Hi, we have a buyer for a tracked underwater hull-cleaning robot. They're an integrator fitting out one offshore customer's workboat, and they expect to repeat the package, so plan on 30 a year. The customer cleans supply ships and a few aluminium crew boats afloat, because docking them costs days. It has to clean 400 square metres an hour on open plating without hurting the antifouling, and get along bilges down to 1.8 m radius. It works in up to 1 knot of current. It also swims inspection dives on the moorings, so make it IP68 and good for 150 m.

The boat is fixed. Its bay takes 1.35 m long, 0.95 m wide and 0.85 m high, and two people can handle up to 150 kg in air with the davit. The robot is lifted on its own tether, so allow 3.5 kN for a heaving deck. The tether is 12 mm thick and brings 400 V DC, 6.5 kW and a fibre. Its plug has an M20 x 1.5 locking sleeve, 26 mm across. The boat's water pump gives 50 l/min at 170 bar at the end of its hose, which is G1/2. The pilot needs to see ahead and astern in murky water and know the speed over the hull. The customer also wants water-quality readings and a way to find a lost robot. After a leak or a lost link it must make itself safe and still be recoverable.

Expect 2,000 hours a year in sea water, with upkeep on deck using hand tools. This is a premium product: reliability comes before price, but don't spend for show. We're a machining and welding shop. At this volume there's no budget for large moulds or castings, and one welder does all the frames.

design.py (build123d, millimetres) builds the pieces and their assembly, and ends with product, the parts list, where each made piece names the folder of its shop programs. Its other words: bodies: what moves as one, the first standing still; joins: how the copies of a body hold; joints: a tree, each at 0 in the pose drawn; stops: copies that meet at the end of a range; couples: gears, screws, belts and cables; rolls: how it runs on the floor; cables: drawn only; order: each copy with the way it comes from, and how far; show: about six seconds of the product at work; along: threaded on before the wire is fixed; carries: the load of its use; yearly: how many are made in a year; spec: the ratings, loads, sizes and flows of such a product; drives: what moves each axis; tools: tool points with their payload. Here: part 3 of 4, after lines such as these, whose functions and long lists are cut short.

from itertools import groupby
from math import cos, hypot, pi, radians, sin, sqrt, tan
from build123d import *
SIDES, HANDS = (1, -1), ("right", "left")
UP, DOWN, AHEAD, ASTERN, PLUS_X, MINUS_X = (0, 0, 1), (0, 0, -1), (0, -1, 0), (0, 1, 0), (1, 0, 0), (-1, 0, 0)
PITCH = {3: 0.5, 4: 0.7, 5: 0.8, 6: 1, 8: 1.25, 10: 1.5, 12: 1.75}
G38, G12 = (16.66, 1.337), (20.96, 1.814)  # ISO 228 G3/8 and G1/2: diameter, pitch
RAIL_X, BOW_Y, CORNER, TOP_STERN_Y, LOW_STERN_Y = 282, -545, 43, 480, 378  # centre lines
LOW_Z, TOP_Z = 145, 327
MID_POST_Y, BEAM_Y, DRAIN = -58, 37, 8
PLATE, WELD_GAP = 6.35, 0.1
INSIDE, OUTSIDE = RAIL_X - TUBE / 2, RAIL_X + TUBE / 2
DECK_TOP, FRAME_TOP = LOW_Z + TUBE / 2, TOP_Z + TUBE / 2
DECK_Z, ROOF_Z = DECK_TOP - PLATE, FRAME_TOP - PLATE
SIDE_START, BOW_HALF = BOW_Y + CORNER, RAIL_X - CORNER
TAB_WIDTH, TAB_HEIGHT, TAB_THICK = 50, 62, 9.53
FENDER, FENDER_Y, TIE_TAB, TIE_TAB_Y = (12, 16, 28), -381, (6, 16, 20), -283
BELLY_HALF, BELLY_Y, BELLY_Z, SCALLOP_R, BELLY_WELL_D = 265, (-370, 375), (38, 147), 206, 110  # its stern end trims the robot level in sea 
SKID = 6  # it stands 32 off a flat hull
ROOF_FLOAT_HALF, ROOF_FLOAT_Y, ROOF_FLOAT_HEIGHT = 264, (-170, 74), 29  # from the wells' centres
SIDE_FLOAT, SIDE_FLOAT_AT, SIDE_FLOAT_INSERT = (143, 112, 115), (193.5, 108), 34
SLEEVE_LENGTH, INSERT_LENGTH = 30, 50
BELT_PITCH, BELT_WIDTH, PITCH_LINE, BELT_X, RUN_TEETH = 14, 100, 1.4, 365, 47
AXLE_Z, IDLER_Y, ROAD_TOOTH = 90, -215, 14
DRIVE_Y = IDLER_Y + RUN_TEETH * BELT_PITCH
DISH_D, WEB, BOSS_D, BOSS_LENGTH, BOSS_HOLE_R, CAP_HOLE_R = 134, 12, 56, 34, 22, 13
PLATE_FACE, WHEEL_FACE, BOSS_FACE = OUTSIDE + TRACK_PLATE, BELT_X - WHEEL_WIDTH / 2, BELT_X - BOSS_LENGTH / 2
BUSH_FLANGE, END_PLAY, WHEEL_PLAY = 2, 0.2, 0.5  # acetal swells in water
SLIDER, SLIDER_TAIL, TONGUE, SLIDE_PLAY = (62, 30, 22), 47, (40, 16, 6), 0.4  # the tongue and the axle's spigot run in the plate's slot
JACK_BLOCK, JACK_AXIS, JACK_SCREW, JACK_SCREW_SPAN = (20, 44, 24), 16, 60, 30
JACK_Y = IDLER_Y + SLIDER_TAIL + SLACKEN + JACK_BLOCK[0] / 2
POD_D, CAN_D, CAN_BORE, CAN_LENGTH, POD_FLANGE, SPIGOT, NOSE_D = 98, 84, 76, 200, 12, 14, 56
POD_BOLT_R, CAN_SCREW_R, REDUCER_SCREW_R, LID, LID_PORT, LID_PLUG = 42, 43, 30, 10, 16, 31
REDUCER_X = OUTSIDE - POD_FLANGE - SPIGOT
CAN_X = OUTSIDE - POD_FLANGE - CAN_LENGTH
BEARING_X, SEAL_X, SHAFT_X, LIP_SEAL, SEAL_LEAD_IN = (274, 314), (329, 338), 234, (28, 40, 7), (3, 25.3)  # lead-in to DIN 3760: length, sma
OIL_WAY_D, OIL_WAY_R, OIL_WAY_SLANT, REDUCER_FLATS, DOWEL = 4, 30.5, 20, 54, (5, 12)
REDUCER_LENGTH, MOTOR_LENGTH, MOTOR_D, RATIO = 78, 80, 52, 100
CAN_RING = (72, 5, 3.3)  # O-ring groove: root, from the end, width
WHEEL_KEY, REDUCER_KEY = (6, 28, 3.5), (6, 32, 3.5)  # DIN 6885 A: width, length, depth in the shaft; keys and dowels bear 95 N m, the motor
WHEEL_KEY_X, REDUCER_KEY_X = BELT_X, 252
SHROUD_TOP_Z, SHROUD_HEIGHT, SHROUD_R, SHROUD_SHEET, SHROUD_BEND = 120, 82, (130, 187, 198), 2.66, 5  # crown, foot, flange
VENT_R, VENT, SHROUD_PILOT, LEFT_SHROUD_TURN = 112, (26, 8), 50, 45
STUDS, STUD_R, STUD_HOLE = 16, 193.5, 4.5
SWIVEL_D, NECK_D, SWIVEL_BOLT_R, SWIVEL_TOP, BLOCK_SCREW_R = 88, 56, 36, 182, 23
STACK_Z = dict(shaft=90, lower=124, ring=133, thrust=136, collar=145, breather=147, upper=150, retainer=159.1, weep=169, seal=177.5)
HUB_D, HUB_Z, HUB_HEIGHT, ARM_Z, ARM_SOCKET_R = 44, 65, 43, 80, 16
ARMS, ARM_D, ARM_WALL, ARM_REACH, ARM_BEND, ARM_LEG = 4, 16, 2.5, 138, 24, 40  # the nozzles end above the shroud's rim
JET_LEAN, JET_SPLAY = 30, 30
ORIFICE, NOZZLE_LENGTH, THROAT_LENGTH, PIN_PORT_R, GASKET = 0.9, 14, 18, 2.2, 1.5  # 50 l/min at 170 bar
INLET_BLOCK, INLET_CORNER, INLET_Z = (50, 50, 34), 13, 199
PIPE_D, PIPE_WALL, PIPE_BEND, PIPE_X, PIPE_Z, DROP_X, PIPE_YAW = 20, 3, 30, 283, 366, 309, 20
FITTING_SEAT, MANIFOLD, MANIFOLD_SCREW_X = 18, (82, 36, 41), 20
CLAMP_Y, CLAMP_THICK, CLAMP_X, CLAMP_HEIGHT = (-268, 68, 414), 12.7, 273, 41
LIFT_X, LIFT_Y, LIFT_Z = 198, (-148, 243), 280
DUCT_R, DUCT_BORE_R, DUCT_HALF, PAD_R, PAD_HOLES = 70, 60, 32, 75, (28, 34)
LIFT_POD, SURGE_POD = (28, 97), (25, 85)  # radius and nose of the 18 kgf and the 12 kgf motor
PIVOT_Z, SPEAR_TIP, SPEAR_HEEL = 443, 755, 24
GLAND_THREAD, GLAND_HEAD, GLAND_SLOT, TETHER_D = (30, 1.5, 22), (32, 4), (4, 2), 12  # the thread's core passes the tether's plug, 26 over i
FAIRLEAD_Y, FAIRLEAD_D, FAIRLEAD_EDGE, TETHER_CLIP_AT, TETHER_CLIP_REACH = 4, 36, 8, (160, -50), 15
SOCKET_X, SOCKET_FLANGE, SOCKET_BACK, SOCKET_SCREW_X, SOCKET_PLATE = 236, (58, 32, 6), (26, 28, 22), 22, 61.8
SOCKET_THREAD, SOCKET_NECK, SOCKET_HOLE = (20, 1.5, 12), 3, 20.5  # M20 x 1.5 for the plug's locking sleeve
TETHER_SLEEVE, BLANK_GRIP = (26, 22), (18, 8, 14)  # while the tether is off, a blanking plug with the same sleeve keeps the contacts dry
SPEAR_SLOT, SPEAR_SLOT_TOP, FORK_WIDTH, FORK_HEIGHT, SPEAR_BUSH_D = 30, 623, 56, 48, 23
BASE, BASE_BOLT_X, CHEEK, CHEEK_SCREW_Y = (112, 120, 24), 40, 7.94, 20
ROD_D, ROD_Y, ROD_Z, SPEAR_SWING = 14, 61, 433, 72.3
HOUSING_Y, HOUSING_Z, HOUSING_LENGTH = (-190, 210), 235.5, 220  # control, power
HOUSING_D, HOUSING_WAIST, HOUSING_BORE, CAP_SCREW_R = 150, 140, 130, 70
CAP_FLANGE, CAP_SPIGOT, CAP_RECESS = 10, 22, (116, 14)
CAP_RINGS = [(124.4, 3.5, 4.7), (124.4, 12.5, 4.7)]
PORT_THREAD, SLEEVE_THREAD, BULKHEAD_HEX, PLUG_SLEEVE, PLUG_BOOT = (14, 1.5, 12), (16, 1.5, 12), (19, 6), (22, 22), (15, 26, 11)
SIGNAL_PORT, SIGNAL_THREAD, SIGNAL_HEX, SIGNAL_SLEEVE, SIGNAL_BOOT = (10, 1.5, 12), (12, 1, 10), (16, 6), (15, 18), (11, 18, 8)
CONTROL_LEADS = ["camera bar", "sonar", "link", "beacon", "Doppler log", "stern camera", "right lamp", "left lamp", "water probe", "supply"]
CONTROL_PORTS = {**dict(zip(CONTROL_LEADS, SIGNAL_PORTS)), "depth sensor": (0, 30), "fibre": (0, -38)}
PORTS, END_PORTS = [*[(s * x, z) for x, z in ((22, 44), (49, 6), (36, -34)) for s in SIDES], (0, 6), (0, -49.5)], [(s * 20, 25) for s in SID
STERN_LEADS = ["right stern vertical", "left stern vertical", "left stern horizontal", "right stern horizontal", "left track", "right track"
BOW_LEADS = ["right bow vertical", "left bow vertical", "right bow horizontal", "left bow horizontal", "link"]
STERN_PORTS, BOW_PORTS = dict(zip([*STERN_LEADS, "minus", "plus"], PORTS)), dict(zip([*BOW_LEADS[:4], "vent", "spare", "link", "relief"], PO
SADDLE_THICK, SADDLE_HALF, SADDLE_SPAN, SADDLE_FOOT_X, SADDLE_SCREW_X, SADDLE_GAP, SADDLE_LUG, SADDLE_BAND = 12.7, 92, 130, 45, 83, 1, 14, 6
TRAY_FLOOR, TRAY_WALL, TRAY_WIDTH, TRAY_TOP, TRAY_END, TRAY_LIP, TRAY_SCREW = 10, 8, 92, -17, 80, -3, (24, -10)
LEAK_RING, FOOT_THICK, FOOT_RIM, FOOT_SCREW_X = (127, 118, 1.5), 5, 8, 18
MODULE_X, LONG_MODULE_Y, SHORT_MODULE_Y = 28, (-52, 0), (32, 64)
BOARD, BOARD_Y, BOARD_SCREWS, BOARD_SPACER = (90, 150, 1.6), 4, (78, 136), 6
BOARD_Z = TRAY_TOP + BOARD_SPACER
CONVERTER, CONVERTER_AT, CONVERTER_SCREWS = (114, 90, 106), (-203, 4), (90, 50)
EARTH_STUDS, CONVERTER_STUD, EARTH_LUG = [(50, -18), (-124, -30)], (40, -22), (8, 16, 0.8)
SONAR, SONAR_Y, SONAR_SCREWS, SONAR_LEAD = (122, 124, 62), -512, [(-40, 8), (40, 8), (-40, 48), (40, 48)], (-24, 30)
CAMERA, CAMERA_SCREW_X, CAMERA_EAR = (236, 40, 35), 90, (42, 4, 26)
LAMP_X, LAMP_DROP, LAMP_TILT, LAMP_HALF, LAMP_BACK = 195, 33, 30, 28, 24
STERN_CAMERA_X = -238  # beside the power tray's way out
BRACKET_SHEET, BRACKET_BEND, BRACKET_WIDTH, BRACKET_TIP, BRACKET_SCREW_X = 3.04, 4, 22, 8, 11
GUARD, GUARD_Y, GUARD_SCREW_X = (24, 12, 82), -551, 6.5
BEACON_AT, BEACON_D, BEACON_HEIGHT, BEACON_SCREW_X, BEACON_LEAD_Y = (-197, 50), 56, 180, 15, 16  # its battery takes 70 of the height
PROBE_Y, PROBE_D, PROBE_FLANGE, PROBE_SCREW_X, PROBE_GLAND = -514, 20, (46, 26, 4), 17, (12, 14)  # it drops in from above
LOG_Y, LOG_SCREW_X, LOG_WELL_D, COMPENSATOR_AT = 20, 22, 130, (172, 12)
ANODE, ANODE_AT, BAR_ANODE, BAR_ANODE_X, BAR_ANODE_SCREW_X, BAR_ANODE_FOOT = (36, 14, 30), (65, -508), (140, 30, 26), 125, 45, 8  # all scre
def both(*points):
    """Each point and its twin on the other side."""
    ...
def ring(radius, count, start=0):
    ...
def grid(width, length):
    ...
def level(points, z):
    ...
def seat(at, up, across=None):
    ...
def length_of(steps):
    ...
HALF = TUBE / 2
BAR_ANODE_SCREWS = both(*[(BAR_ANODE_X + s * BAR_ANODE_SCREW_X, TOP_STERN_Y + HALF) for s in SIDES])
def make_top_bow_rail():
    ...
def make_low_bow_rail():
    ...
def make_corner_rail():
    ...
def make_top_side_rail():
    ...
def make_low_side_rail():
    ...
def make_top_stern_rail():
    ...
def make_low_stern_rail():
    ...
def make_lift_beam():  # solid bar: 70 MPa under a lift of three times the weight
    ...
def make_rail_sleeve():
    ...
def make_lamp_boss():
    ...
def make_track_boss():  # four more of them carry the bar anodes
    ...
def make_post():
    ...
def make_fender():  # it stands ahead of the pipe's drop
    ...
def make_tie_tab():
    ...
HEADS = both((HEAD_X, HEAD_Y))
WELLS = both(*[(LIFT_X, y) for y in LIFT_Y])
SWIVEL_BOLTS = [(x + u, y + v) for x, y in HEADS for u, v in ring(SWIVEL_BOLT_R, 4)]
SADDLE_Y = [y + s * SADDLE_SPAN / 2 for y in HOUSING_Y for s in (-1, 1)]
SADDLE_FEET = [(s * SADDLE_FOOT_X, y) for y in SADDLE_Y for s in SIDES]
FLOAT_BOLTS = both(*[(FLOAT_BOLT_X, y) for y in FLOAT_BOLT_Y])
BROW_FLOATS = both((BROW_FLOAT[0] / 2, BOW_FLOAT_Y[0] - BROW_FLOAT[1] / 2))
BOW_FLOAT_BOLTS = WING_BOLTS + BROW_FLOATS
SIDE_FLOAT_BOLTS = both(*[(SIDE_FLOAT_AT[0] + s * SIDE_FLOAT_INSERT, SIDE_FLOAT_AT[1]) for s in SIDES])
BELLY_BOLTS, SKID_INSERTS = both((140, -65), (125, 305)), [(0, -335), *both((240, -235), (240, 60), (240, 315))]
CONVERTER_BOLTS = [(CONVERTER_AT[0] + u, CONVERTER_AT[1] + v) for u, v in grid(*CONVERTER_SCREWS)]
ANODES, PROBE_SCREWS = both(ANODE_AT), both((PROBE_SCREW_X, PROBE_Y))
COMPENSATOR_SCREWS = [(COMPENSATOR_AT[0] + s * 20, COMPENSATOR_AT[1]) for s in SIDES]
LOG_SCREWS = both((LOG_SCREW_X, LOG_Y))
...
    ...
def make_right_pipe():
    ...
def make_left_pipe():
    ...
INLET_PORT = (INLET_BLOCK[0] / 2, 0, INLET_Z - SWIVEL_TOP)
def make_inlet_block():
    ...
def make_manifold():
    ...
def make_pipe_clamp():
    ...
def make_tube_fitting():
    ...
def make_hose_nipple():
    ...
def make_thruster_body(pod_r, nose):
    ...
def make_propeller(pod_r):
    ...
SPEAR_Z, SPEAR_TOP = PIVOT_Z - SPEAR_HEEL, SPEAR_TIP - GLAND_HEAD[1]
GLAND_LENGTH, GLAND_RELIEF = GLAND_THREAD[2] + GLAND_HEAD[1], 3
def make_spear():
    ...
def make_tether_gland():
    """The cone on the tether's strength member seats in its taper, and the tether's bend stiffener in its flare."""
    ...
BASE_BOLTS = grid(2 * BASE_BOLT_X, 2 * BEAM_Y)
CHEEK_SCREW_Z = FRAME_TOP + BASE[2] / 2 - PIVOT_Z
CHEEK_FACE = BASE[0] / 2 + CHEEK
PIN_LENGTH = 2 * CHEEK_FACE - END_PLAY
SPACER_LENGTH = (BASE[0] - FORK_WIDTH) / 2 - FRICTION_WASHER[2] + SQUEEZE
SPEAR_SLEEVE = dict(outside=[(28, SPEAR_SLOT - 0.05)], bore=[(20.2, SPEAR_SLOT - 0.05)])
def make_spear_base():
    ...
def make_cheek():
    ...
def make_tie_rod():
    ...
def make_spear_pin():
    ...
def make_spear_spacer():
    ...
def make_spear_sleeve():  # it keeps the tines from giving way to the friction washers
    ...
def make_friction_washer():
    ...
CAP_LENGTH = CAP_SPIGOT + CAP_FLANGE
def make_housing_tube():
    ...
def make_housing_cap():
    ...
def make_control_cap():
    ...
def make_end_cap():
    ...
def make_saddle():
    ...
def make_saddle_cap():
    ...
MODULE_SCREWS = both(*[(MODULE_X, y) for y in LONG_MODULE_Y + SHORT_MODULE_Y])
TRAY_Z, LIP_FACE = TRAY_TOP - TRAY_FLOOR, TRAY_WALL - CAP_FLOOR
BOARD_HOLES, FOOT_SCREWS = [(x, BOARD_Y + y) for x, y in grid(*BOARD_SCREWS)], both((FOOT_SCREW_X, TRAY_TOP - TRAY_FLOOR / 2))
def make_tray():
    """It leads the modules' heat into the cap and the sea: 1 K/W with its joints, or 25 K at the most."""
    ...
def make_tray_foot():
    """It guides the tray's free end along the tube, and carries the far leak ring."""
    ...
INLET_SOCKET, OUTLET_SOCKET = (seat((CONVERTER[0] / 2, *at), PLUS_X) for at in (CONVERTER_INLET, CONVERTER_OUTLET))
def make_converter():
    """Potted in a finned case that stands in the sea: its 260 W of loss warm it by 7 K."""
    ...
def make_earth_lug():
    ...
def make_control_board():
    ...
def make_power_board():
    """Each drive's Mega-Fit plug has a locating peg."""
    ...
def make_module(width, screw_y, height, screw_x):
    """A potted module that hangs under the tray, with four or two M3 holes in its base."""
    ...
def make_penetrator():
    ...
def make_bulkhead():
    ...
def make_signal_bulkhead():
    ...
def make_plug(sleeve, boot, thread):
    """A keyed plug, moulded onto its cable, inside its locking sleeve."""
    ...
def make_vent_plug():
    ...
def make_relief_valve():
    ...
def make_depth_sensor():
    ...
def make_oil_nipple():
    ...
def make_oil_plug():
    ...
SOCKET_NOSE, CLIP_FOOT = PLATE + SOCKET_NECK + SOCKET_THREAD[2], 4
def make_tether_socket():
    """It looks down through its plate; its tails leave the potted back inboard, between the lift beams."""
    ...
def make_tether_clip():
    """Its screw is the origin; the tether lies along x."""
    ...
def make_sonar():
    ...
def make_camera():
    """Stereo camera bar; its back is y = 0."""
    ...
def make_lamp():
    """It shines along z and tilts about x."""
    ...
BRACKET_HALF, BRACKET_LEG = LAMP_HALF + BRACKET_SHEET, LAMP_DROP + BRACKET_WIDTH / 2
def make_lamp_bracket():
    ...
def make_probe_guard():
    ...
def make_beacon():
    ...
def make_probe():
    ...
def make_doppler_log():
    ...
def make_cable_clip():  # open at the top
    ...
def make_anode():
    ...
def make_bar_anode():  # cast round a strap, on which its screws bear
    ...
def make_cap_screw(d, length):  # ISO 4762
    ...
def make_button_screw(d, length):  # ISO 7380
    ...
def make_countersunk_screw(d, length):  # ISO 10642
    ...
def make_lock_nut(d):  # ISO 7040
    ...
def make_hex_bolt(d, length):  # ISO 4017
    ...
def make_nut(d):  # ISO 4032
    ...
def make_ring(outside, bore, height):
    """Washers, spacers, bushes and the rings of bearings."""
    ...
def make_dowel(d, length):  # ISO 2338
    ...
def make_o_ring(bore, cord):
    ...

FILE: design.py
# ================================================================ places
def rail_at(start, heading, up=UP):
    return seat(start, up, heading)


def axle(side, x, y=DRIVE_Y, z=AXLE_Z, way=1):
    """On an axle of that side's track: z points outboard (inboard for way = -1), x astern."""
    return seat((side * x, y, z), (side * way, 0, 0), ASTERN)


def facing(points, z, up):
    return [seat((x, y, z), up) for x, y in points]


def on(places, points, z=0, flip=False):
    """The same pattern on each of several pieces."""
    return [place * Pos(x, y, z) * Rot(180 * flip, 0, 0) for place in places for x, y in points]


def axles(x, centres=((DRIVE_Y, AXLE_Z),), way=1):
    return [axle(s, x, y, z, way) for s in SIDES for y, z in centres]


def heads(z):
    return [Pos(x, y, z) for x, y in HEADS]


POSTS = [(RAIL_X - CORNER / 2, BOW_Y + CORNER / 2, 1), (RAIL_X, MID_POST_Y, 0), (RAIL_X, LOW_STERN_Y, 0)]  # the bow posts stand square to the corners
IDLER_AT, ROAD_AT, ROLLER_AT = [(IDLER_Y, AXLE_Z)], STUB_AXLES[:2], STUB_AXLES[2:]
LID_PLACES = axles(CAN_X + SPIGOT, way=-1)
SHROUD_PLACES = [place * Rot(0, 0, turn) for place, turn in zip(heads(SHROUD_TOP_Z), (0, LEFT_SHROUD_TURN))]
ARM_PLACES = [place * Rot(0, 0, 360 * k / ARMS) * Rot(-JET_LEAN, 0, 0) for place in heads(ARM_Z) for k in range(ARMS)]
NOZZLE_PLACES = [place * seat(ARM_TIP + JET * NOZZLE_LENGTH, -JET, ASTERN) for place in ARM_PLACES]
BLOCK_PLACES = [seat((x, y, SWIVEL_TOP), UP, (s, 1, 0)) for s, (x, y) in zip(SIDES, HEADS)]
TRAY_PLACES = CONTROL, POWER = [Pos(0, y, HOUSING_Z) * Rot(0, 0, turn) for y, turn in zip(HOUSING_Y, (0, 180))]

CAP_PLACES, END_PLACES = ([place * seat((0, end * (HOUSING_LENGTH / 2 - CAP_SPIGOT), 0), (0, end, 0), (-end, 0, 0)) for place in TRAY_PLACES] for end in (-1, 1))
ALL_CAPS = CAP_PLACES + END_PLACES
FOOT_PLACES = [place * seat((0, TRAY_END, 0), ASTERN, MINUS_X) for place in TRAY_PLACES]
CONVERTER_PLACE = Pos(*CONVERTER_AT, DECK_TOP)
EARTH_PLACES = [*[seat((*stud, DECK_TOP), UP, way) for stud, way in zip(EARTH_STUDS, (PLUS_X, AHEAD))], CONVERTER_PLACE * seat((*CONVERTER_STUD, CONVERTER[2]), UP, AHEAD)]
INLET, OUTLET, SOCKET_PLACE = CONVERTER_PLACE * INLET_SOCKET, CONVERTER_PLACE * OUTLET_SOCKET, Pos(SOCKET_X, 0, TOP_Z - HALF + PLATE)
SADDLE_PLACES = [seat((0, y + SADDLE_THICK / 2, HOUSING_Z), AHEAD, PLUS_X) for y in SADDLE_Y]
BRACKET_PLACES = [*[Pos(s * LAMP_X, BOW_Y, TOP_Z - HALF) for s in SIDES], Pos(STERN_CAMERA_X, TOP_STERN_Y, TOP_Z - HALF) * Rot(0, 0, 180)]
LAMP_PLACES = [place * Pos(0, 0, -LAMP_DROP) * Rot(90 + LAMP_TILT, 0, 0) for place in BRACKET_PLACES]
THRUSTER_PLACES = LIFT_PLACES + SURGE_PLACES
CLAMP_AT = both(*[(RAIL_X, y) for y in CLAMP_Y])
MANIFOLD_SCREWS, CAMERA_SCREWS, GUARD_SCREWS = both((MANIFOLD_SCREW_X, TOP_STERN_Y)), both((CAMERA_SCREW_X, BOW_Y + HALF)), both((GUARD_SCREW_X, GUARD_Y))
LONG_MODULE_AT, SHORT_MODULE_AT, DRIVER_X = sum(LONG_MODULE_Y) / 2, sum(SHORT_MODULE_Y) / 2, 20
MODULE_HALF, CONTACTOR_HALF, DRIVER_HEIGHT = 38, 35, 16


def pivot(x, side=1):
    return seat((side * x, 0, PIVOT_Z), (side, 0, 0), ASTERN)


def ports(control=(), power=(), lift=0):
    """The places of these ports on the two housings' caps."""
    found = [(CAP_PLACES[0], CONTROL_PORTS[name]) for name in control]
    found += [(CAP_PLACES[1], STERN_PORTS[name]) if name in STERN_PORTS else (END_PLACES[1], BOW_PORTS[name]) for name in power]
    return [cap * Pos(*port, CAP_LENGTH + lift) for cap, port in found]


def copies(piece, places):
    return [place * piece for place in places]


if __name__ == "__main__":
    bulkhead, cable_plug, lamp = make_bulkhead(), make_plug(PLUG_SLEEVE, PLUG_BOOT, SLEEVE_THREAD), make_lamp()
    assembly = Compound(children=[
        rail_at((-BOW_HALF, BOW_Y, LOW_Z), PLUS_X) * make_low_bow_rail(),  # Low bow rail-1
        rail_at((-BOW_HALF, BOW_Y, TOP_Z), PLUS_X) * make_top_bow_rail(),  # Top bow rail-1
        *copies(make_corner_rail(), [rail_at((s * BOW_HALF, BOW_Y, z), (s, 1, 0), (0, 0, s)) for z in (LOW_Z, TOP_Z) for s in SIDES]),  # Corner rail
        *copies(make_low_side_rail(), [rail_at((s * RAIL_X, SIDE_START, LOW_Z), ASTERN, (0, 0, s)) for s in SIDES]),  # Low side rail
        *copies(make_top_side_rail(), [rail_at((s * RAIL_X, SIDE_START, TOP_Z), ASTERN, (0, 0, s)) for s in SIDES]),  # Top side rail
        rail_at((RAIL_X, LOW_STERN_Y, LOW_Z), MINUS_X) * make_low_stern_rail(),  # Low stern rail-1
        rail_at((RAIL_X, TOP_STERN_Y, TOP_Z), MINUS_X) * make_top_stern_rail(),  # Top stern rail-1
        *copies(make_lift_beam(), [Pos(0, s * BEAM_Y, TOP_Z - HALF) for s in SIDES]),  # Lift beam
        *copies(make_rail_sleeve(), facing(CLAMP_AT + MANIFOLD_SCREWS, TOP_Z - HALF, UP) + facing(CAMERA_SCREWS, TOP_Z, AHEAD) + facing(GUARD_SCREWS, LOW_Z - HALF, UP)),  # Rail sleeve
        *copies(make_lamp_boss(), on(BRACKET_PLACES, both((BRACKET_SCREW_X, 0)))),  # Lamp boss
        *copies(make_track_boss(), axles(OUTSIDE, TRACK_BOLTS, -1) + facing(BAR_ANODE_SCREWS, TOP_Z, AHEAD)),  # Track boss
        *copies(make_post(), [seat((s * x, y, DECK_TOP), (-slant, -s, 0), UP) for s in SIDES for x, y, slant in POSTS]),  # Post
        *copies(make_fender(), [Pos(s * (OUTSIDE + FENDER[0] / 2), FENDER_Y, TOP_Z - FENDER[2] / 2) for s in SIDES]),  # Fender
        *copies(make_tie_tab(), [Pos(s * (OUTSIDE - TIE_TAB[0]), TIE_TAB_Y, TOP_Z - HALF - TIE_TAB[2]) for s in SIDES]),  # Tie tab
        Pos(0, 0, DECK_Z) * make_deck(),  # Deck-1
        Pos(0, 0, ROOF_Z) * make_bow_plate(),  # Bow plate-1
        Pos(0, 0, ROOF_Z) * make_stern_plate(),  # Stern plate-1
        Pos(SOCKET_X, 0, TOP_Z - HALF) * make_socket_plate(),  # Socket plate-1
        *copies(make_thruster_tab(), [seat((x + s * PAD_R, y, LIFT_Z), (s, 0, 0), (0, s, 0)) for x, y in WELLS for s in [x / LIFT_X]]),  # Thruster tab

        Pos(0, 0, FRAME_TOP) * make_top_float(),  # Top float-1
        Pos(0, 0, BELLY_Z[0]) * make_belly_float(),  # Belly float-1
        Pos(0, 0, BELLY_Z[0] - SKID) * make_skid_plate(),  # Skid plate-1
        *copies(make_belly_post(), facing(BELLY_BOLTS, BELLY_Z[0], UP)),  # Belly post
        *copies(make_countersunk_screw(6, 16), facing(BELLY_BOLTS + SKID_INSERTS, BELLY_Z[0] - SKID, DOWN)),  # Skid screw
        *copies(make_roof_float(), [Pos(0, y, FRAME_TOP - ROOF_FLOAT_HEIGHT) for y in LIFT_Y]),  # Roof float
        Pos(0, 0, DECK_TOP) * make_bow_float(),  # Bow float-1
        *copies(make_brow_float(), [Pos(x, y, DECK_TOP) for x, y in BROW_FLOATS]),  # Brow float
        *copies(make_side_float(), [Pos(x, y, DECK_TOP) for x, y in both(SIDE_FLOAT_AT)]),  # Side float
        *copies(make_float_sleeve(), facing(FLOAT_BOLTS, FRAME_TOP, UP) + facing(BOW_FLOAT_BOLTS, DECK_TOP, UP)),  # Float sleeve
        *copies(make_cap_screw(6, 45), facing(FLOAT_BOLTS, FRAME_TOP + SLEEVE_LENGTH, UP) + facing(BOW_FLOAT_BOLTS, DECK_TOP + SLEEVE_LENGTH, UP)),  # Float bolt
        *copies(make_lock_nut(6), facing(FLOAT_BOLTS, ROOF_Z, DOWN) + facing(BOW_FLOAT_BOLTS, DECK_Z, DOWN)),  # Float nut
        *copies(make_float_insert(), facing(SIDE_FLOAT_BOLTS, DECK_TOP + INSERT_LENGTH, DOWN) + facing(SKID_INSERTS, BELLY_Z[0] + INSERT_LENGTH, DOWN)),  # Float insert
        *copies(make_cap_screw(6, 16), facing(SIDE_FLOAT_BOLTS, DECK_Z, DOWN) + facing(BELLY_BOLTS, DECK_TOP, UP)),  # Float screw

        *copies(make_track_plate(), [seat((x, 0, 0), PLUS_X, ASTERN) for x in (OUTSIDE, -PLATE_FACE)]),  # Track plate
        *copies(make_cap_screw(6, 30), axles(PLATE_FACE, TRACK_BOLTS)),  # Track bolt
        *copies(make_belt(), [seat((s * BELT_X, IDLER_Y, AXLE_Z), PLUS_X, ASTERN) for s in SIDES]),  # Belt
        *copies(make_sprocket(), axles(WHEEL_FACE)),  # Sprocket
        *copies(make_idler(), axles(WHEEL_FACE, IDLER_AT)),  # Idler
        *copies(make_idler_bush(), [axle(s, BELT_X - way * (BOSS_LENGTH / 2 + BUSH_FLANGE), IDLER_Y, way=way) for s in SIDES for way in (1, -1)]),  # Idler bush
        *copies(make_idler_axle(), axles(PLATE_FACE - IDLER_SPIGOT, IDLER_AT)),  # Idler axle
        *copies(make_slider(), axles(OUTSIDE, IDLER_AT, -1)),  # Slider
        *copies(make_cap_screw(8, 100), axles(IDLER_END + 4, IDLER_AT)),  # Idler screw
        *copies(make_jack_block(), axles(OUTSIDE, [(JACK_Y, AXLE_Z)], -1)),  # Jack block
        *copies(make_cap_screw(5, 35), axles(OUTSIDE - JACK_BLOCK[2], JACK_SCREWS, -1)),  # Jack block screw
        *copies(make_hex_bolt(6, JACK_SCREW), facing(both((OUTSIDE - JACK_AXIS, IDLER_Y + SLIDER_TAIL + JACK_SCREW)), AXLE_Z, ASTERN)),  # Jack screw
        *copies(make_nut(6), facing(both((OUTSIDE - JACK_AXIS, JACK_Y + JACK_BLOCK[0] / 2)), AXLE_Z, ASTERN)),  # Jack nut
        *copies(make_hub_cap(), axles(BOSS_FACE + BOSS_LENGTH) + axles(IDLER_END, IDLER_AT)),  # Hub cap
        *copies(make_button_screw(8, 16), axles(BOSS_FACE + BOSS_LENGTH + 4)),  # Hub screw
        *copies(make_road_wheel(), axles(WHEEL_FACE, ROAD_AT)),  # Road wheel
        *copies(make_road_axle(), axles(PLATE_FACE - STUD_LENGTH, ROAD_AT)),  # Road axle
        *copies(make_top_roller(), axles(WHEEL_FACE, ROLLER_AT)),  # Top roller
        *copies(make_roller_axle(), axles(PLATE_FACE - STUD_LENGTH, ROLLER_AT)),  # Roller axle
        *copies(make_ring(24, 13, 2.5), axles(OUTSIDE, STUB_AXLES, -1)),  # Axle washer
        *copies(make_lock_nut(12), axles(OUTSIDE - 2.5, STUB_AXLES, -1)),  # Axle nut
        *copies(make_axle_cap(), [*axles(HUB_FACE + ROAD_HUB + WHEEL_PLAY, ROAD_AT), *axles(HUB_FACE + ROLLER_HUB + WHEEL_PLAY, ROLLER_AT), pivot(CHEEK_FACE, -1)]),  # Axle cap
        *copies(make_button_screw(6, 12), [*axles(HUB_FACE + ROAD_HUB + WHEEL_PLAY + 3, ROAD_AT), *axles(HUB_FACE + ROLLER_HUB + WHEEL_PLAY + 3, ROLLER_AT), pivot(CHEEK_FACE + 3, -1)]),  # Axle screw

        *copies(make_bearing_housing(), axles(REDUCER_X)),  # Bearing housing
        *copies(make_cap_screw(6, 25), axles(PLATE_FACE, POD_BOLTS)),  # Pod bolt
        *copies(make_ring(42, 27.6, 12), [axle(s, x) for s in SIDES for x in BEARING_X]),  # Drive bearing outer
        *copies(make_ring(27, 20, 12), [axle(s, x) for s in SIDES for x in BEARING_X]),  # Drive bearing inner
        *copies(make_bearing_spacer(), axles(BEARING_X[0] + 12)),  # Bearing spacer
        *copies(make_inner_spacer(), axles(BEARING_X[0] + 12)),  # Inner spacer
        *copies(make_lip_seal(*LIP_SEAL), [axle(s, x + LIP_SEAL[2] * (way < 0), way=way) for s in SIDES for x, way in zip(SEAL_X, (1, -1))]),  # Lip seal
        *copies(make_output_shaft(), axles(SHAFT_X)),  # Output shaft
        *copies(make_circlip(), axles(BEARING_X[0] - 1.2)),  # Circlip
        *copies(make_key(*WHEEL_KEY), on(axles(WHEEL_KEY_X), [(10 - WHEEL_KEY[2], 0)])),  # Wheel key
        *copies(make_key(*REDUCER_KEY), on(axles(REDUCER_KEY_X), [(10 - REDUCER_KEY[2], 0)])),  # Reducer key
        *copies(make_dowel(*DOWEL), on(axles(REDUCER_X), DOWELS, -DOWEL[1] / 2)),  # Reducer dowel
        *copies(make_reducer_case(), axles(REDUCER_X)),  # Reducer case
        *copies(make_reducer_output(), axles(REDUCER_X)),  # Reducer output
        *copies(make_motor_stator(), axles(REDUCER_X - REDUCER_LENGTH)),  # Motor stator
        *copies(make_motor_rotor(), axles(REDUCER_X - REDUCER_LENGTH)),  # Motor rotor
        *copies(make_cap_screw(4, 12), on(axles(REDUCER_X - 6), ring(REDUCER_SCREW_R, 4, 45), flip=True)),  # Reducer screw
        *copies(make_motor_can(), axles(CAN_X)),  # Motor can
        *copies(make_cap_screw(4, 16), on(axles(OUTSIDE - 5), ring(CAN_SCREW_R, 4))),  # Can screw
        *copies(make_can_lid(), LID_PLACES),  # Can lid
        *copies(make_cap_screw(4, 20), on(LID_PLACES, ring(CAN_SCREW_R, 4), SPIGOT + LID)),  # Lid screw
        *copies(make_o_ring(72, 2.5), on(axles(REDUCER_X) + LID_PLACES, [(0, 0)], CAN_RING[1] + CAN_RING[2] / 2)),  # Can O-ring
        *copies(make_penetrator(), on(LID_PLACES, [(-LID_PORT, 0)], SPIGOT + LID)),  # Lid penetrator
        *copies(make_oil_nipple(), on(LID_PLACES, [(LID_PORT, 0)], SPIGOT + LID)),  # Oil nipple
        *copies(make_oil_plug(), on(LID_PLACES, LID_PLUGS, SPIGOT + LID)),  # Oil plug
        Pos(*COMPENSATOR_AT, DECK_TOP) * make_compensator(),  # Compensator-1
        *copies(make_cap_screw(6, 16), facing(COMPENSATOR_SCREWS, DECK_Z, DOWN)),  # Compensator screw

        *copies(make_swivel_housing(), heads(SWIVEL_Z)),  # Swivel housing
        *copies(make_cap_screw(6, 16), facing(SWIVEL_BOLTS, DECK_TOP, UP)),  # Swivel bolt
        *copies(make_swivel_shaft(), heads(STACK_Z["shaft"])),  # Swivel shaft
        *copies(make_ring(32, 20.9, 9), heads(STACK_Z["lower"]) + heads(STACK_Z["upper"])),  # Swivel bearing outer
        *copies(make_ring(20.4, 15, 9), heads(STACK_Z["lower"]) + heads(STACK_Z["upper"])),  # Swivel bearing inner
        *copies(make_thrust_ring(), heads(STACK_Z["ring"])),  # Thrust ring
        *copies(make_ring(28, 16, 6.2), heads(STACK_Z["thrust"])),  # Thrust bearing seat
        *copies(make_ring(28, 15, 2.8), heads(STACK_Z["collar"] - 2.8)),  # Thrust bearing washer
        *copies(make_seal_retainer(), heads(STACK_Z["retainer"])),  # Seal retainer
        *copies(make_lip_seal(*LOWER_SEAL), heads(SWIVEL_Z)),  # Lower swivel seal
        *copies(make_lip_seal(*UPPER_SEAL), facing(HEADS, STACK_Z["retainer"] + RETAINER_RECESS + UPPER_SEAL[2], DOWN)),  # Upper swivel seal
        *copies(make_o_ring(RETAINER_RING[0], 2), heads(STACK_Z["retainer"] + RETAINER_RING[1] + RETAINER_RING[2] / 2)),  # Retainer O-ring
        *copies(make_ring(12.6, 10.1, 6.4), heads(STACK_Z["seal"])),  # Slipper ring
        *copies(make_o_ring(12.5, 2), heads(STACK_Z["seal"] + 1)),  # Slipper O-ring
        *copies(make_o_ring(18, 2), heads(RETAINER_TOP - 0.75)),  # Face O-ring
        *copies(make_inlet_block(), BLOCK_PLACES),  # Inlet block
        *copies(make_cap_screw(5, 45), on(BLOCK_PLACES, ring(BLOCK_SCREW_R, 4, 45), INLET_BLOCK[2])),  # Block screw
        *copies(make_shroud(), SHROUD_PLACES),  # Shroud
        *copies(make_button_screw(6, 12), facing(SWIVEL_BOLTS, SHROUD_TOP_Z - SHROUD_SHEET, DOWN)),  # Shroud screw
        *copies(make_rim_stud(), on(SHROUD_PLACES, ring(STUD_R, STUDS), -SHROUD_HEIGHT - SHROUD_SHEET - RIM_STUD_LENGTH)),  # Rim stud
        *copies(make_rotor_hub(), heads(HUB_Z)),  # Rotor hub
        *copies(make_ring(13.5, 6.4, GASKET), heads(STACK_Z["shaft"] - GASKET)),  # Hub gasket
        *copies(make_rotor_arm(), ARM_PLACES),  # Rotor arm
        *copies(make_nozzle_body(), NOZZLE_PLACES),  # Nozzle body
        *copies(make_o_ring(10.5, 1.5), on(NOZZLE_PLACES, [(0, 0)], NOZZLE_RING[1] + NOZZLE_RING[2] / 2)),  # Nozzle O-ring
        *copies(make_throat(), on(NOZZLE_PLACES, [(0, 0)], 2)),  # Nozzle throat
        *copies(make_nozzle_pin(), on(NOZZLE_PLACES, [(0, 0)], 2 + THROAT_LENGTH - length_of(NOZZLE_PIN["outside"][:2]))),  # Nozzle pin
        Pos(0, TOP_STERN_Y, FRAME_TOP) * make_manifold(),  # Manifold-1
        *copies(make_button_screw(5, 40), facing(MANIFOLD_SCREWS, TOP_Z - HALF, DOWN)),  # Manifold screw
        seat((0, TOP_STERN_Y + MANIFOLD[1] / 2, PIPE_Z), ASTERN) * make_hose_nipple(),  # Hose nipple-1
        *copies(make_tube_fitting(), [axle(s, MANIFOLD[0] / 2, TOP_STERN_Y, PIPE_Z) for s in SIDES] + [place * seat(INLET_PORT, PLUS_X, ASTERN) for place in BLOCK_PLACES]),  # Tube fitting
        make_right_pipe(),  # Right pipe-1
        make_left_pipe(),  # Left pipe-1
        *copies(make_pipe_clamp(), [seat((x, y + s * CLAMP_THICK / 2, FRAME_TOP), (0, -s, 0), (s, 0, 0)) for x, y in CLAMP_AT for s in [x / RAIL_X]]),  # Pipe clamp
        *copies(make_cap_screw(5, 40), facing(CLAMP_AT, TOP_Z - HALF, DOWN)),  # Clamp screw

        *copies(make_thruster_body(*LIFT_POD), LIFT_PLACES),  # Thruster body
        *copies(make_propeller(LIFT_POD[0]), LIFT_PLACES),  # Propeller
        *copies(make_thruster_body(*SURGE_POD), SURGE_PLACES),  # Surge thruster body
        *copies(make_propeller(SURGE_POD[0]), SURGE_PLACES),  # Surge propeller
        *copies(make_button_screw(5, 20), [place * seat((x + TAB_THICK, y, z), PLUS_X) for place in LIFT_PLACES for x, y, z in PAD_POINTS]),  # Tab screw
        *copies(make_countersunk_screw(5, 16), facing(SURGE_SCREWS, FRAME_TOP, UP)),  # Pad screw

        Pos(0, 0, SPEAR_Z) * make_spear(),  # Spear-1
        *copies(make_ring(SPEAR_BUSH_D + 0.06, 20, (FORK_WIDTH - SPEAR_SLOT) / 2), [pivot(SPEAR_SLOT / 2, s) for s in SIDES]),  # Spear bush
        pivot(-length_of(SPEAR_SLEEVE["outside"]) / 2) * make_spear_sleeve(),  # Spear sleeve-1
        Pos(0, 0, SPEAR_TOP - GLAND_THREAD[2]) * make_tether_gland(),  # Tether gland-1
        Pos(0, 0, FRAME_TOP) * make_spear_base(),  # Spear base-1
        *copies(make_cap_screw(10, 45), facing(BASE_BOLTS, FRAME_TOP + BASE[2], UP)),  # Base bolt
        *copies(make_cheek(), [pivot(x) for x in (BASE[0] / 2, -CHEEK_FACE)]),  # Cheek
        *copies(make_button_screw(8, 20), axles(CHEEK_FACE, both((CHEEK_SCREW_Y, PIVOT_Z + CHEEK_SCREW_Z)))),  # Cheek screw
        *copies(make_tie_rod(), [axle(1, -BASE[0] / 2, s * ROD_Y, ROD_Z) for s in SIDES]),  # Tie rod
        *copies(make_button_screw(6, 20), axles(CHEEK_FACE, both((ROD_Y, ROD_Z)))),  # Rod screw
        pivot(CHEEK_FACE - PIN_LENGTH) * make_spear_pin(),  # Spear pin-1
        *copies(make_spear_spacer(), [pivot(BASE[0] / 2 - SPACER_LENGTH, s) for s in SIDES]),  # Spear spacer
        *copies(make_friction_washer(), [pivot(FORK_WIDTH / 2, s) for s in SIDES]),  # Friction washer
        SOCKET_PLACE * make_tether_socket(),  # Tether socket-1
        SOCKET_PLACE * seat((0, 0, -PLATE - SOCKET_NECK), DOWN) * make_plug(TETHER_SLEEVE, BLANK_GRIP, SOCKET_THREAD),  # Blanking plug-1
        *copies(make_cap_screw(5, 12), on([SOCKET_PLACE], SOCKET_SCREWS, SOCKET_FLANGE[2])),  # Socket screw
        Pos(*TETHER_CLIP_AT, DECK_TOP) * make_tether_clip(),  # Tether clip-1
        CONVERTER_PLACE * make_converter(),  # Converter-1
        *copies(make_cap_screw(6, 16), facing(CONVERTER_BOLTS, DECK_Z, DOWN)),  # Converter screw
        INLET * Pos(0, 0, BULKHEAD_HEX[1]) * cable_plug,  # Supply plug-1
        *copies(make_earth_lug(), EARTH_PLACES),  # Earth lug
        *copies(make_cap_screw(4, 8), on(EARTH_PLACES, [(0, 0)], EARTH_LUG[2])),  # Earth screw

        *copies(make_housing_tube(), [seat((0, y - HOUSING_LENGTH / 2, HOUSING_Z), ASTERN, MINUS_X) for y in HOUSING_Y]),  # Housing tube
        CAP_PLACES[0] * make_control_cap(),  # Control cap-1
        *copies(make_housing_cap(), [CAP_PLACES[1], END_PLACES[1]]),  # Housing cap
        END_PLACES[0] * make_end_cap(),  # End cap-1

        *copies(make_o_ring(124, 3.5), [place * Pos(0, 0, start + width / 2) for place in ALL_CAPS for _, start, width in CAP_RINGS]),  # Cap O-ring
        *copies(make_cap_screw(4, 20), on(ALL_CAPS, ring(CAP_SCREW_R, 4, 45), CAP_LENGTH)),  # Cap screw
        *copies(make_signal_bulkhead(), ports(CONTROL_LEADS)),  # Signal bulkhead
        *copies(make_plug(SIGNAL_SLEEVE, SIGNAL_BOOT, SIGNAL_THREAD), [*ports(CONTROL_LEADS, lift=SIGNAL_HEX[1]), OUTLET * Pos(0, 0, SIGNAL_HEX[1])]),  # Signal plug
        *copies(bulkhead, ports(power=STERN_LEADS + BOW_LEADS)),  # Bulkhead
        *copies(cable_plug, ports(power=STERN_LEADS + BOW_LEADS, lift=BULKHEAD_HEX[1])),  # Cable plug
        *copies(bulkhead, ports(power=["plus", "minus"])),  # Bus bulkhead
        *copies(cable_plug, ports(power=["plus", "minus"], lift=BULKHEAD_HEX[1])),  # Bus plug
        *copies(bulkhead, ports(["fibre"])),  # Fibre bulkhead
        *copies(cable_plug, ports(["fibre"], lift=BULKHEAD_HEX[1])),  # Fibre plug
        *copies(make_vent_plug(), on(END_PLACES[:1], END_PORTS[:1], CAP_LENGTH) + ports(power=["vent", "spare"])),  # Vent plug
        *copies(make_relief_valve(), on(END_PLACES[:1], END_PORTS[1:], CAP_LENGTH) + ports(power=["relief"])),  # Relief valve
        *copies(make_depth_sensor(), ports(["depth sensor"])),  # Depth sensor
        *copies(make_saddle(), SADDLE_PLACES),  # Saddle
        *copies(make_saddle_cap(), SADDLE_PLACES),  # Saddle cap
        *copies(make_cap_screw(6, 25), facing([(s * SADDLE_SCREW_X, y) for y in SADDLE_Y for s in SIDES], HOUSING_Z + SADDLE_GAP / 2 + SADDLE_LUG, UP)),  # Saddle screw
        *copies(make_cap_screw(6, 16), facing(SADDLE_FEET, DECK_Z, DOWN)),  # Foot screw
        *copies(make_tray(), TRAY_PLACES),  # Tray
        *copies(make_cap_screw(4, 16), [place * seat((s * TRAY_SCREW[0], LIP_FACE, TRAY_SCREW[1]), ASTERN) for place in TRAY_PLACES for s in SIDES]),  # Tray screw
        *copies(make_tray_foot(), FOOT_PLACES),  # Tray foot
        *copies(make_cap_screw(4, 12), on(FOOT_PLACES, FOOT_SCREWS, FOOT_THICK)),  # Tray foot screw
        *copies(make_ring(*LEAK_RING), on(CAP_PLACES, [(0, 0)], -LEAK_RING[2]) + on(FOOT_PLACES, [(0, 0)], FOOT_THICK)),  # Leak ring
        CONTROL * Pos(0, BOARD_Y, BOARD_Z) * make_control_board(),  # Control board-1
        POWER * Pos(0, BOARD_Y, BOARD_Z) * make_power_board(),  # Power board-1
        *copies(make_ring(6, 3.2, BOARD_SPACER), on(TRAY_PLACES, BOARD_HOLES, TRAY_TOP)),  # Board spacer
        *copies(make_cap_screw(3, 16), on(TRAY_PLACES, BOARD_HOLES, BOARD_Z + BOARD[2])),  # Board screw
        CONTROL * Pos(0, LONG_MODULE_AT, TRAY_Z) * make_module(2 * MODULE_HALF, LONG_MODULE_Y, 18, (MODULE_X, -MODULE_X)),  # Computer-1
        *copies(make_module(36, SHORT_MODULE_Y, DRIVER_HEIGHT, [MODULE_X - DRIVER_X]), [POWER * seat((s * DRIVER_X, SHORT_MODULE_AT, TRAY_Z), UP, (s, 0, 0)) for s in SIDES]),  # Track driver
        POWER * Pos(0, LONG_MODULE_AT, TRAY_Z) * make_module(2 * CONTACTOR_HALF, LONG_MODULE_Y, 24, (MODULE_X, -MODULE_X)),  # Contactor-1
        *copies(make_cap_screw(3, 16), on([CONTROL], both(*[(MODULE_X, y) for y in LONG_MODULE_Y]), TRAY_TOP) + on([POWER], MODULE_SCREWS, TRAY_TOP)),  # Module screw

        Pos(0, SONAR_Y, FRAME_TOP) * make_sonar(),  # Sonar-1
        *copies(make_cap_screw(5, 16), facing([(x, SONAR_Y + y) for x, y in SONAR_SCREWS], ROOF_Z, DOWN)),  # Sonar screw
        Pos(0, BOW_Y - HALF, TOP_Z) * make_camera(),  # Camera bar-1
        *copies(make_cap_screw(5, 40), facing(CAMERA_SCREWS, TOP_Z, ASTERN)),  # Camera screw
        *copies(make_lamp_bracket(), BRACKET_PLACES),  # Lamp bracket
        *copies(make_button_screw(4, 8), on(BRACKET_PLACES, both((BRACKET_SCREW_X, 0)), -BRACKET_SHEET, flip=True)),  # Bracket screw
        *copies(lamp, LAMP_PLACES[:2]),  # Lamp
        LAMP_PLACES[2] * lamp,  # Stern camera-1
        *copies(make_button_screw(5, 10), [place * seat((s * BRACKET_HALF, 0, 0), (s, 0, 0)) for place in LAMP_PLACES for s in SIDES]),  # Lamp screw
        Pos(0, GUARD_Y, LOW_Z - HALF - GUARD[2]) * make_probe_guard(),  # Probe guard-1
        *copies(make_cap_screw(5, 40), facing(GUARD_SCREWS, DECK_TOP, UP)),  # Guard screw
        Pos(0, PROBE_Y, DECK_TOP) * make_probe(),  # Water probe-1
        *copies(make_cap_screw(4, 10), facing(PROBE_SCREWS, DECK_TOP + PROBE_FLANGE[2], UP)),  # Probe screw
        Pos(*BEACON_AT, FRAME_TOP) * make_beacon(),  # Beacon-1
        *copies(make_cap_screw(5, 40), facing([(BEACON_AT[0] + s * BEACON_SCREW_X, BEAM_Y) for s in SIDES], TOP_Z - HALF, DOWN)),  # Beacon screw
        Pos(0, LOG_Y, DECK_Z) * make_doppler_log(),  # Doppler log-1
        *copies(make_cap_screw(6, 16), facing(LOG_SCREWS, DECK_TOP, UP)),  # Log screw
        *copies(make_cable_clip(), [seat((x, y, DECK_TOP), UP, (x, 0, 0)) for x, y in CLIPS]),  # Cable clip
        *copies(make_cap_screw(4, 10), facing([*CLIPS, TETHER_CLIP_AT], DECK_TOP + CLIP_FOOT, UP)),  # Clip screw
        *copies(make_anode(), facing(ANODES, DECK_TOP, UP)),  # Anode
        *copies(make_bar_anode(), [seat((s * BAR_ANODE_X, TOP_STERN_Y + HALF, TOP_Z), ASTERN, PLUS_X) for s in SIDES]),  # Bar anode
        *copies(make_cap_screw(6, 20), facing(ANODES, DECK_TOP + ANODE[1], UP) + facing([(x, y + BAR_ANODE_FOOT) for x, y in BAR_ANODE_SCREWS], TOP_Z, ASTERN)),  # Anode bolt
    ])


# ================================================================ product
ALLOY, SHEET_ALLOY, STAINLESS, ACETAL = "aluminium 6061-T6", "aluminium 5052-H32", "stainless steel 316", "acetal (POM)"
BLACK, RED, ANODISED, BRIGHT = "#1c1c1e paint", "#cf1219 paint", "black anodised", "stainless steel"


def made(material, finish, *names):
    return {name: {"folder": name.lower().replace(" ", "_"), "material": material, "finish": finish} for name in names}


def standard(size, *names, material=STAINLESS):
    return {name: {"bought": size, "material": material, "finish": BRIGHT} for name in names}


def unit(name, material, finish, grams, threads=None):
    return {"bought": name, "material": material, "finish": finish, "grams": grams, **({"threads": threads} if threads else {})}


def thread(male, d, pitch, start, end):
    return {"male": male, "d": d, "pitch": pitch, "from": list(start), "to": list(end)}


def holes(size, depth, along, places):
    return [thread(False, size, PITCH[size], at, Vector(at) + Vector(along) * depth) for at in places]


def stem(d, pitch, length):
    return [thread(True, d, pitch, (0, 0, 0), (0, 0, -length))]


def sleeve_thread(size, start, place=Pos()):
    """The thread on a socket's nose, onto which its plug's sleeve is screwed."""
    d, pitch, length = size
    return [thread(True, d, pitch, *[(place * Pos(0, 0, z)).position for z in (start + length, start)])]


def module_holes(screw_y, screw_x):
    return holes(3, 7, DOWN, [(x, s * (screw_y[1] - screw_y[0]) / 2, 0) for x in screw_x for s in SIDES])


GEARMOTOR = "brushless motor 48 V 200 W 3000 rpm with Hall sensors, encoder and 100:1 planetary reducer"
THRUSTER = "flooded brushless thruster 48 V 880 W 18 kgf with built-in CAN driver, bus pins proof to 60 V"
SURGE_THRUSTER = "flooded brushless thruster 48 V 480 W 12 kgf with built-in CAN driver, bus pins proof to 60 V"
THRUST_BEARING = "sea-water thrust ball bearing 51102, nitrogen-alloyed rings and ceramic balls"
BULKHEAD_THREADS = stem(*PORT_THREAD) + sleeve_thread(SLEEVE_THREAD, BULKHEAD_HEX[1])
PLUG_THREADS, SIGNAL_PLUG_THREADS, BLANK_THREADS = ([thread(False, d, pitch, (0, 0, 0), (0, 0, length))] for d, pitch, length in (SLEEVE_THREAD, SIGNAL_THREAD, SOCKET_THREAD))
CONVERTER_THREADS = (holes(6, 12, UP, level(grid(*CONVERTER_SCREWS), 0)) + holes(4, 9, DOWN, [(*CONVERTER_STUD, CONVERTER[2])])
                     + sleeve_thread(SLEEVE_THREAD, BULKHEAD_HEX[1], INLET_SOCKET) + sleeve_thread(SIGNAL_THREAD, SIGNAL_HEX[1], OUTLET_SOCKET))
LAMP_THREADS = [hole for s in SIDES for hole in holes(5, 9, (-s, 0, 0), [(s * LAMP_HALF, 0, 0)])]
PIECES = {
    **made(ALLOY, BLACK, "Low bow rail", "Top bow rail", "Corner rail", "Low side rail", "Top side rail", "Low stern rail", "Top stern rail", "Lift beam", "Post",
           "Rail sleeve", "Lamp boss", "Track boss", "Fender", "Tie tab"),
    **made(SHEET_ALLOY, BLACK, "Deck", "Bow plate", "Stern plate", "Socket plate", "Thruster tab"),
    **made("foam", RED, "Top float", "Belly float", "Bow float", "Brow float", "Side float", "Roof float"),  # rigid buoyancy foam of 200 kg/m3 for 190 m
    **made("PP", "#cf1219 plastic", "Skid plate"),
    **made("ABS", "black plastic", "Tray foot"),
    **made(ALLOY, ANODISED, "Float sleeve", "Float insert", "Belly post", "Track plate", "Sprocket", "Idler", "Slider", "Jack block", "Bearing housing", "Motor can", "Can lid",
           "Swivel housing", "Pipe clamp", "Spear base", "Cheek", "Spear spacer", "Housing tube", "Housing cap", "Control cap", "End cap", "Saddle", "Saddle cap"),
    **made(ALLOY, "aluminium", "Bearing spacer", "Inner spacer", "Tray"),
    **made(SHEET_ALLOY, ANODISED, "Lamp bracket"),
    **made(ACETAL, "black plastic", "Road wheel", "Top roller"),
    **made(ACETAL, "white plastic", "Idler bush"),
    **made("silicone", "white plastic", "Rim stud"),
    **made(STAINLESS, BRIGHT, "Idler axle", "Road axle", "Roller axle", "Hub cap", "Axle cap", "Output shaft", "Swivel shaft", "Thrust ring", "Seal retainer",
           "Rotor hub", "Rotor arm", "Nozzle body", "Nozzle pin", "Manifold", "Right pipe", "Left pipe", "Spear", "Tie rod", "Spear pin", "Spear sleeve", "Tether gland", "Probe guard"),
    **made(STAINLESS, BLACK, "Inlet block"),
    **made(STAINLESS, "chrome", "Shroud"),
    **made("rubber EPDM", "black rubber", "Friction washer"),
    **made("FR4", "green", "Control board", "Power board"),
    **standard("ISO4762 M3x16", "Board screw", "Module screw"), **standard("ISO4762 M4x8", "Earth screw"), **standard("ISO4762 M4x10", "Clip screw", "Probe screw"),
    **standard("ISO4762 M4x12", "Reducer screw", "Tray foot screw"), **standard("ISO4762 M4x16", "Can screw", "Tray screw"), **standard("ISO4762 M4x20", "Lid screw", "Cap screw"),
    **standard("ISO4762 M5x12", "Socket screw"), **standard("ISO4762 M5x16", "Sonar screw"), **standard("ISO4762 M5x35", "Jack block screw"), **standard("ISO4762 M5x45", "Block screw"),
    **standard("ISO4762 M5x40", "Clamp screw", "Camera screw", "Beacon screw", "Guard screw"), **standard("ISO7380 M5x40", "Manifold screw"),
    **standard("ISO4762 M6x16", "Float screw", "Compensator screw", "Converter screw", "Swivel bolt", "Foot screw", "Log screw"), **standard("ISO4762 M6x20", "Anode bolt"),
    **standard("ISO4762 M6x25", "Saddle screw", "Pod bolt"), **standard("ISO4762 M6x30", "Track bolt"), **standard("ISO4762 M6x45", "Float bolt"), **standard("ISO4762 M10x45", "Base bolt"),
    **standard("ISO7380 M4x8", "Bracket screw"), **standard("ISO7380 M5x10", "Lamp screw"), **standard("ISO7380 M5x20", "Tab screw"),
    **standard("ISO7380 M6x12", "Axle screw", "Shroud screw"), **standard("ISO7380 M6x20", "Rod screw"), **standard("ISO7380 M8x16", "Hub screw"), **standard("ISO7380 M8x20", "Cheek screw"),
    **standard("ISO10642 M5x16", "Pad screw"), **standard("ISO10642 M6x16", "Skid screw"), **standard("ISO4762 M8x100", "Idler screw"), **standard("ISO2338 5x12", "Reducer dowel"),
    **standard("ISO4017 M6x60", "Jack screw"), **standard("ISO4032 M6", "Jack nut"), **standard("ISO7040 M6", "Float nut"),
    **standard("ISO7040 M12", "Axle nut"), **standard("ISO7089 M12", "Axle washer"),
    **standard("BEARING 6004", "Drive bearing outer", "Drive bearing inner", material="bearing steel 100Cr6"),
    **standard("BEARING 6002", "Swivel bearing outer", "Swivel bearing inner"),  # stainless rings
    "Can O-ring": {"bought": "ORING 72x2.5", "material": "rubber NBR"},
    "Cap O-ring": {"bought": "ORING 124x3.5", "material": "rubber NBR"},
    "Slipper O-ring": {"bought": "ORING 12.5x2", "material": "rubber NBR"},
    "Retainer O-ring": {"bought": "ORING 29x2", "material": "rubber NBR"},
    "Face O-ring": {"bought": "ORING 18x2", "material": "rubber NBR"},
    "Nozzle O-ring": {"bought": "ORING 10.5x1.5", "material": "rubber NBR"},
    "Belt": unit("corded rubber track belt 1820-14M-100 with guide rib and ribbed back", "rubber CR", "black rubber", 3300),
    "Lip seal": unit("radial shaft seal 28 x 40 x 7 with stainless spring", "rubber NBR", "black rubber", 6),
    "Lower swivel seal": unit("radial shaft seal 15 x 24 x 5 with stainless spring", "rubber NBR", "black rubber", 2),
    "Upper swivel seal": unit("radial shaft seal 10 x 18 x 4 with stainless spring", "rubber NBR", "black rubber", 1),
    "Circlip": unit("circlip DIN 471 20 x 1.2", "spring steel", "blackened steel", 2),
    "Wheel key": unit("parallel key DIN 6885 A 6 x 6 x 28", STAINLESS, BRIGHT, 7.7),
    "Reducer key": unit("parallel key DIN 6885 A 6 x 6 x 32", STAINLESS, BRIGHT, 8.8),
    "Reducer case": unit(GEARMOTOR, "steel C45", "blackened steel", 620),
    "Reducer output": unit(GEARMOTOR, "steel C45", "steel", 430),
    "Motor stator": unit(GEARMOTOR, ALLOY, "aluminium", 680),
    "Motor rotor": unit(GEARMOTOR, "steel C45", "steel", 230),
    "Oil nipple": unit("nipple M12 x 1.5 with O-ring and clamp for hose 6 x 4", STAINLESS, BRIGHT, 22, stem(12, 1.5, 10)),
    "Oil plug": unit("screw plug M6 with captive seal", STAINLESS, BRIGHT, 4.5, stem(6, PITCH[6], 8)),
    "Compensator": unit("spring-loaded oil compensator 0.25 l, 0.3 bar, with fill valve and two barbs for hose 6 x 4", ACETAL, "black plastic", 800, holes(6, 12, UP, [(x - COMPENSATOR_AT[0], 0, 0) for x, _ in COMPENSATOR_SCREWS])),
    "Thrust bearing seat": unit(THRUST_BEARING, "stainless steel 420", BRIGHT, 14),  # X30CrMoN15-1
    "Thrust bearing washer": unit(THRUST_BEARING, "stainless steel 420", BRIGHT, 9),
    "Slipper ring": unit("filled PTFE slipper ring 10 x 12.6 x 6.4 for 350 bar", "PTFE", "white plastic", 0.5),
    "Hub gasket": unit("copper sealing ring 6.4 x 13.5 x 1.5", "copper", "copper", 1.5),
    "Earth lug": unit("crimp ring terminal M4, 2.5 mm2", "copper", "tin", 0.7),
    "Cable clip": unit("nylon snap-in clip for hose 6", "PA6", "black plastic", 2),
    "Tether clip": unit("cushioned P-clip 12", STAINLESS, BRIGHT, 9),
    "Nozzle throat": unit("tungsten carbide jet insert 8 x 18, orifice 0.9", "tungsten carbide", "steel", 10),
    "Tube fitting": unit("cutting-ring fitting, 20 mm tube to G3/8 with soft seal, 400 bar", STAINLESS, BRIGHT, 150, stem(*G38, 12)),
    "Hose nipple": unit("hose nipple G1/2 to G1/2 with soft seal, 400 bar", STAINLESS, BRIGHT, 90, stem(*G12, 13)),
    "Thruster body": unit(THRUSTER, ALLOY, "black plastic", 1680, holes(5, 11.5, MINUS_X, PAD_POINTS)),
    "Propeller": unit(THRUSTER, ALLOY, "black plastic", 490),
    "Surge thruster body": unit(SURGE_THRUSTER, ALLOY, "black plastic", 1400, holes(5, 11.5, MINUS_X, PAD_POINTS)),
    "Surge propeller": unit(SURGE_THRUSTER, ALLOY, "black plastic", 400),
    "Spear bush": unit("polymer plain bush 20 x 23 x 13", ACETAL, "black plastic", 2),
    "Tether socket": unit("flanged wet-mate tether socket 400 V 20 A with fibre, earthed shell and M20 x 1.5 locking thread", STAINLESS, BRIGHT, 210,
                          sleeve_thread(SOCKET_THREAD, PLATE + SOCKET_NECK, Rot(180, 0, 0))),
    "Blanking plug": unit("blanking plug for the tether socket, with locking sleeve M20 x 1.5", ACETAL, "black plastic", 14, BLANK_THREADS),
    "Supply plug": unit("subsea cable plug 600 V 20 A, 2 poles and earth, with locking sleeve", "rubber CR", "black rubber", 22, PLUG_THREADS),
    "Bulkhead": unit("subsea bulkhead connector M14 x 1.5 with O-ring, 4 to 12 contacts, 25 A, 30 bar", STAINLESS, BRIGHT, 34, BULKHEAD_THREADS),
    "Cable plug": unit("subsea cable plug, 4 to 12 contacts, 25 A, with locking sleeve", "rubber CR", "black rubber", 18, PLUG_THREADS),
    "Signal bulkhead": unit("subsea bulkhead connector M10 x 1.5 with O-ring, 4 to 8 contacts, 6 A, 30 bar", STAINLESS, BRIGHT, 20, stem(*SIGNAL_PORT) + sleeve_thread(SIGNAL_THREAD, SIGNAL_HEX[1])),
    "Signal plug": unit("subsea cable plug, 4 to 8 contacts, 6 A, with locking sleeve", "rubber CR", "black rubber", 8, SIGNAL_PLUG_THREADS),
    "Bus bulkhead": unit("single-pole subsea bulkhead connector M14 x 1.5 with O-ring, 150 A, 30 bar", STAINLESS, BRIGHT, 44, BULKHEAD_THREADS),
    "Bus plug": unit("single-pole subsea cable plug 150 A, with locking sleeve", "rubber CR", "black rubber", 32, PLUG_THREADS),
    "Fibre bulkhead": unit("subsea fibre bulkhead connector M14 x 1.5 with O-ring, 30 bar", STAINLESS, BRIGHT, 36, BULKHEAD_THREADS),
    "Fibre plug": unit("subsea fibre plug with locking sleeve", "rubber CR", "black rubber", 20, PLUG_THREADS),
    "Leak ring": unit("self-adhesive two-wire leak sensing ring 127 x 118", "PET", "blue plastic", 3),
    "Lid penetrator": unit("potted cable penetrator M12 x 1.5 with O-ring, 30 bar", STAINLESS, BRIGHT, 24, stem(12, 1.5, 10)),
    "Vent plug": unit("vacuum test plug M14 x 1.5 with O-ring, 30 bar", STAINLESS, BRIGHT, 34, stem(*PORT_THREAD)),
    "Relief valve": unit("pressure relief valve M14 x 1.5 with O-ring, opens outward at 0.35 bar, 30 bar", STAINLESS, BRIGHT, 34, stem(*PORT_THREAD)),
    "Depth sensor": unit("pressure sensor 30 bar 3.3 V I2C, M10 x 1.5", STAINLESS, BRIGHT, 18, stem(*SIGNAL_PORT)),
    "Board spacer": unit("nylon spacer 6 x 3.2 x 6", "PA6", "white plastic", 0.2),
    "Computer": unit("embedded computer 48 V 20 W with fibre modem, Ethernet and serial port", ALLOY, "aluminium", 240, module_holes(LONG_MODULE_Y, (MODULE_X, -MODULE_X))),
    "Track driver": unit("brushless servo driver 48 V 15 A with settable current limit, CAN proof to 60 V", ALLOY, "aluminium", 70, module_holes(SHORT_MODULE_Y, [MODULE_X - DRIVER_X])),
    "Converter": unit("sea-cooled isolated subsea converter 400 V to 48 V, 6.5 kW, 30 bar, with 20 A input fuse and over-temperature cut-out; main output with 150 A fuse, "
                      "soft start and enable input; separate auxiliary output with 5 A fuse", ALLOY, ANODISED, 2200, CONVERTER_THREADS),
    "Contactor": unit("DC contactor 48 V 150 A, coil 12 V 2 W", "PBT-GF30 V0", "black plastic", 260, module_holes(LONG_MODULE_Y, (MODULE_X, -MODULE_X))),
    "Sonar": unit("multibeam imaging sonar 48 V 25 W, Ethernet", ALLOY, "#242628 plastic", 980, holes(5, 12, UP, level(SONAR_SCREWS, 0))),
    "Camera bar": unit("underwater stereo camera 48 V 6 W, Ethernet", ALLOY, BLACK, 700, holes(5, 12, AHEAD, both((CAMERA_SCREW_X, 0, 0)))),
    "Lamp": unit("underwater LED lamp 48 V 50 W", ALLOY, "#38383c paint", 200, LAMP_THREADS),
    "Stern camera": unit("underwater camera 48 V 8 W with ring light, Ethernet", ALLOY, BLACK, 200, LAMP_THREADS),
    "Water probe": unit("water-quality probe 48 V 1 W, CAN", ACETAL, "black plastic", 130),
    "Beacon": unit("strobe and acoustic beacon 48 V 5 W with water switch and 48 Wh battery, runs 24 h when its supply fails", STAINLESS, BRIGHT, 1030, holes(5, 12, UP, both((BEACON_SCREW_X, BEAM_Y - BEACON_AT[1], 0)))),
    "Doppler log": unit("Doppler velocity log with compass 48 V 4 W, CAN", ALLOY, "black plastic", 400, holes(6, 12, DOWN, both((LOG_SCREW_X, 0, 0)))),
    "Anode": unit("aluminium-zinc-indium anode 36 x 14", ALLOY, "aluminium", 32),
    "Bar anode": unit("aluminium-zinc-indium anode 140 x 30 x 26 with cast-in strap", ALLOY, "aluminium", 280),
}
PIECES["Swivel shaft"]["threads"] = [thread(True, *SHAFT_THREAD[:2], (0, 0, SHAFT_NOSE), (0, 0, SHAFT_NOSE + SHAFT_THREAD[2]))]
PIECES["Rotor hub"]["threads"] = [thread(False, *SHAFT_THREAD[:2], (0, 0, HUB_HEIGHT), (0, 0, HUB_HEIGHT - HUB_THREAD))]
PIECES["Nozzle body"]["threads"] = [thread(True, *NOZZLE_THREAD[:2], (0, 0, NOZZLE_LENGTH + 2), (0, 0, NOZZLE_LENGTH + NOZZLE_THREAD[2]))]
PIECES["Rotor arm"]["threads"] = [thread(False, *NOZZLE_THREAD[:2], ARM_TIP - JET * ARM_MOUTH[1], ARM_TIP - JET * ARM_THREAD)]
PIECES["Tether gland"]["threads"] = [thread(True, *GLAND_THREAD[:2], (0, 0, 0), (0, 0, GLAND_THREAD[2] - GLAND_RELIEF))]
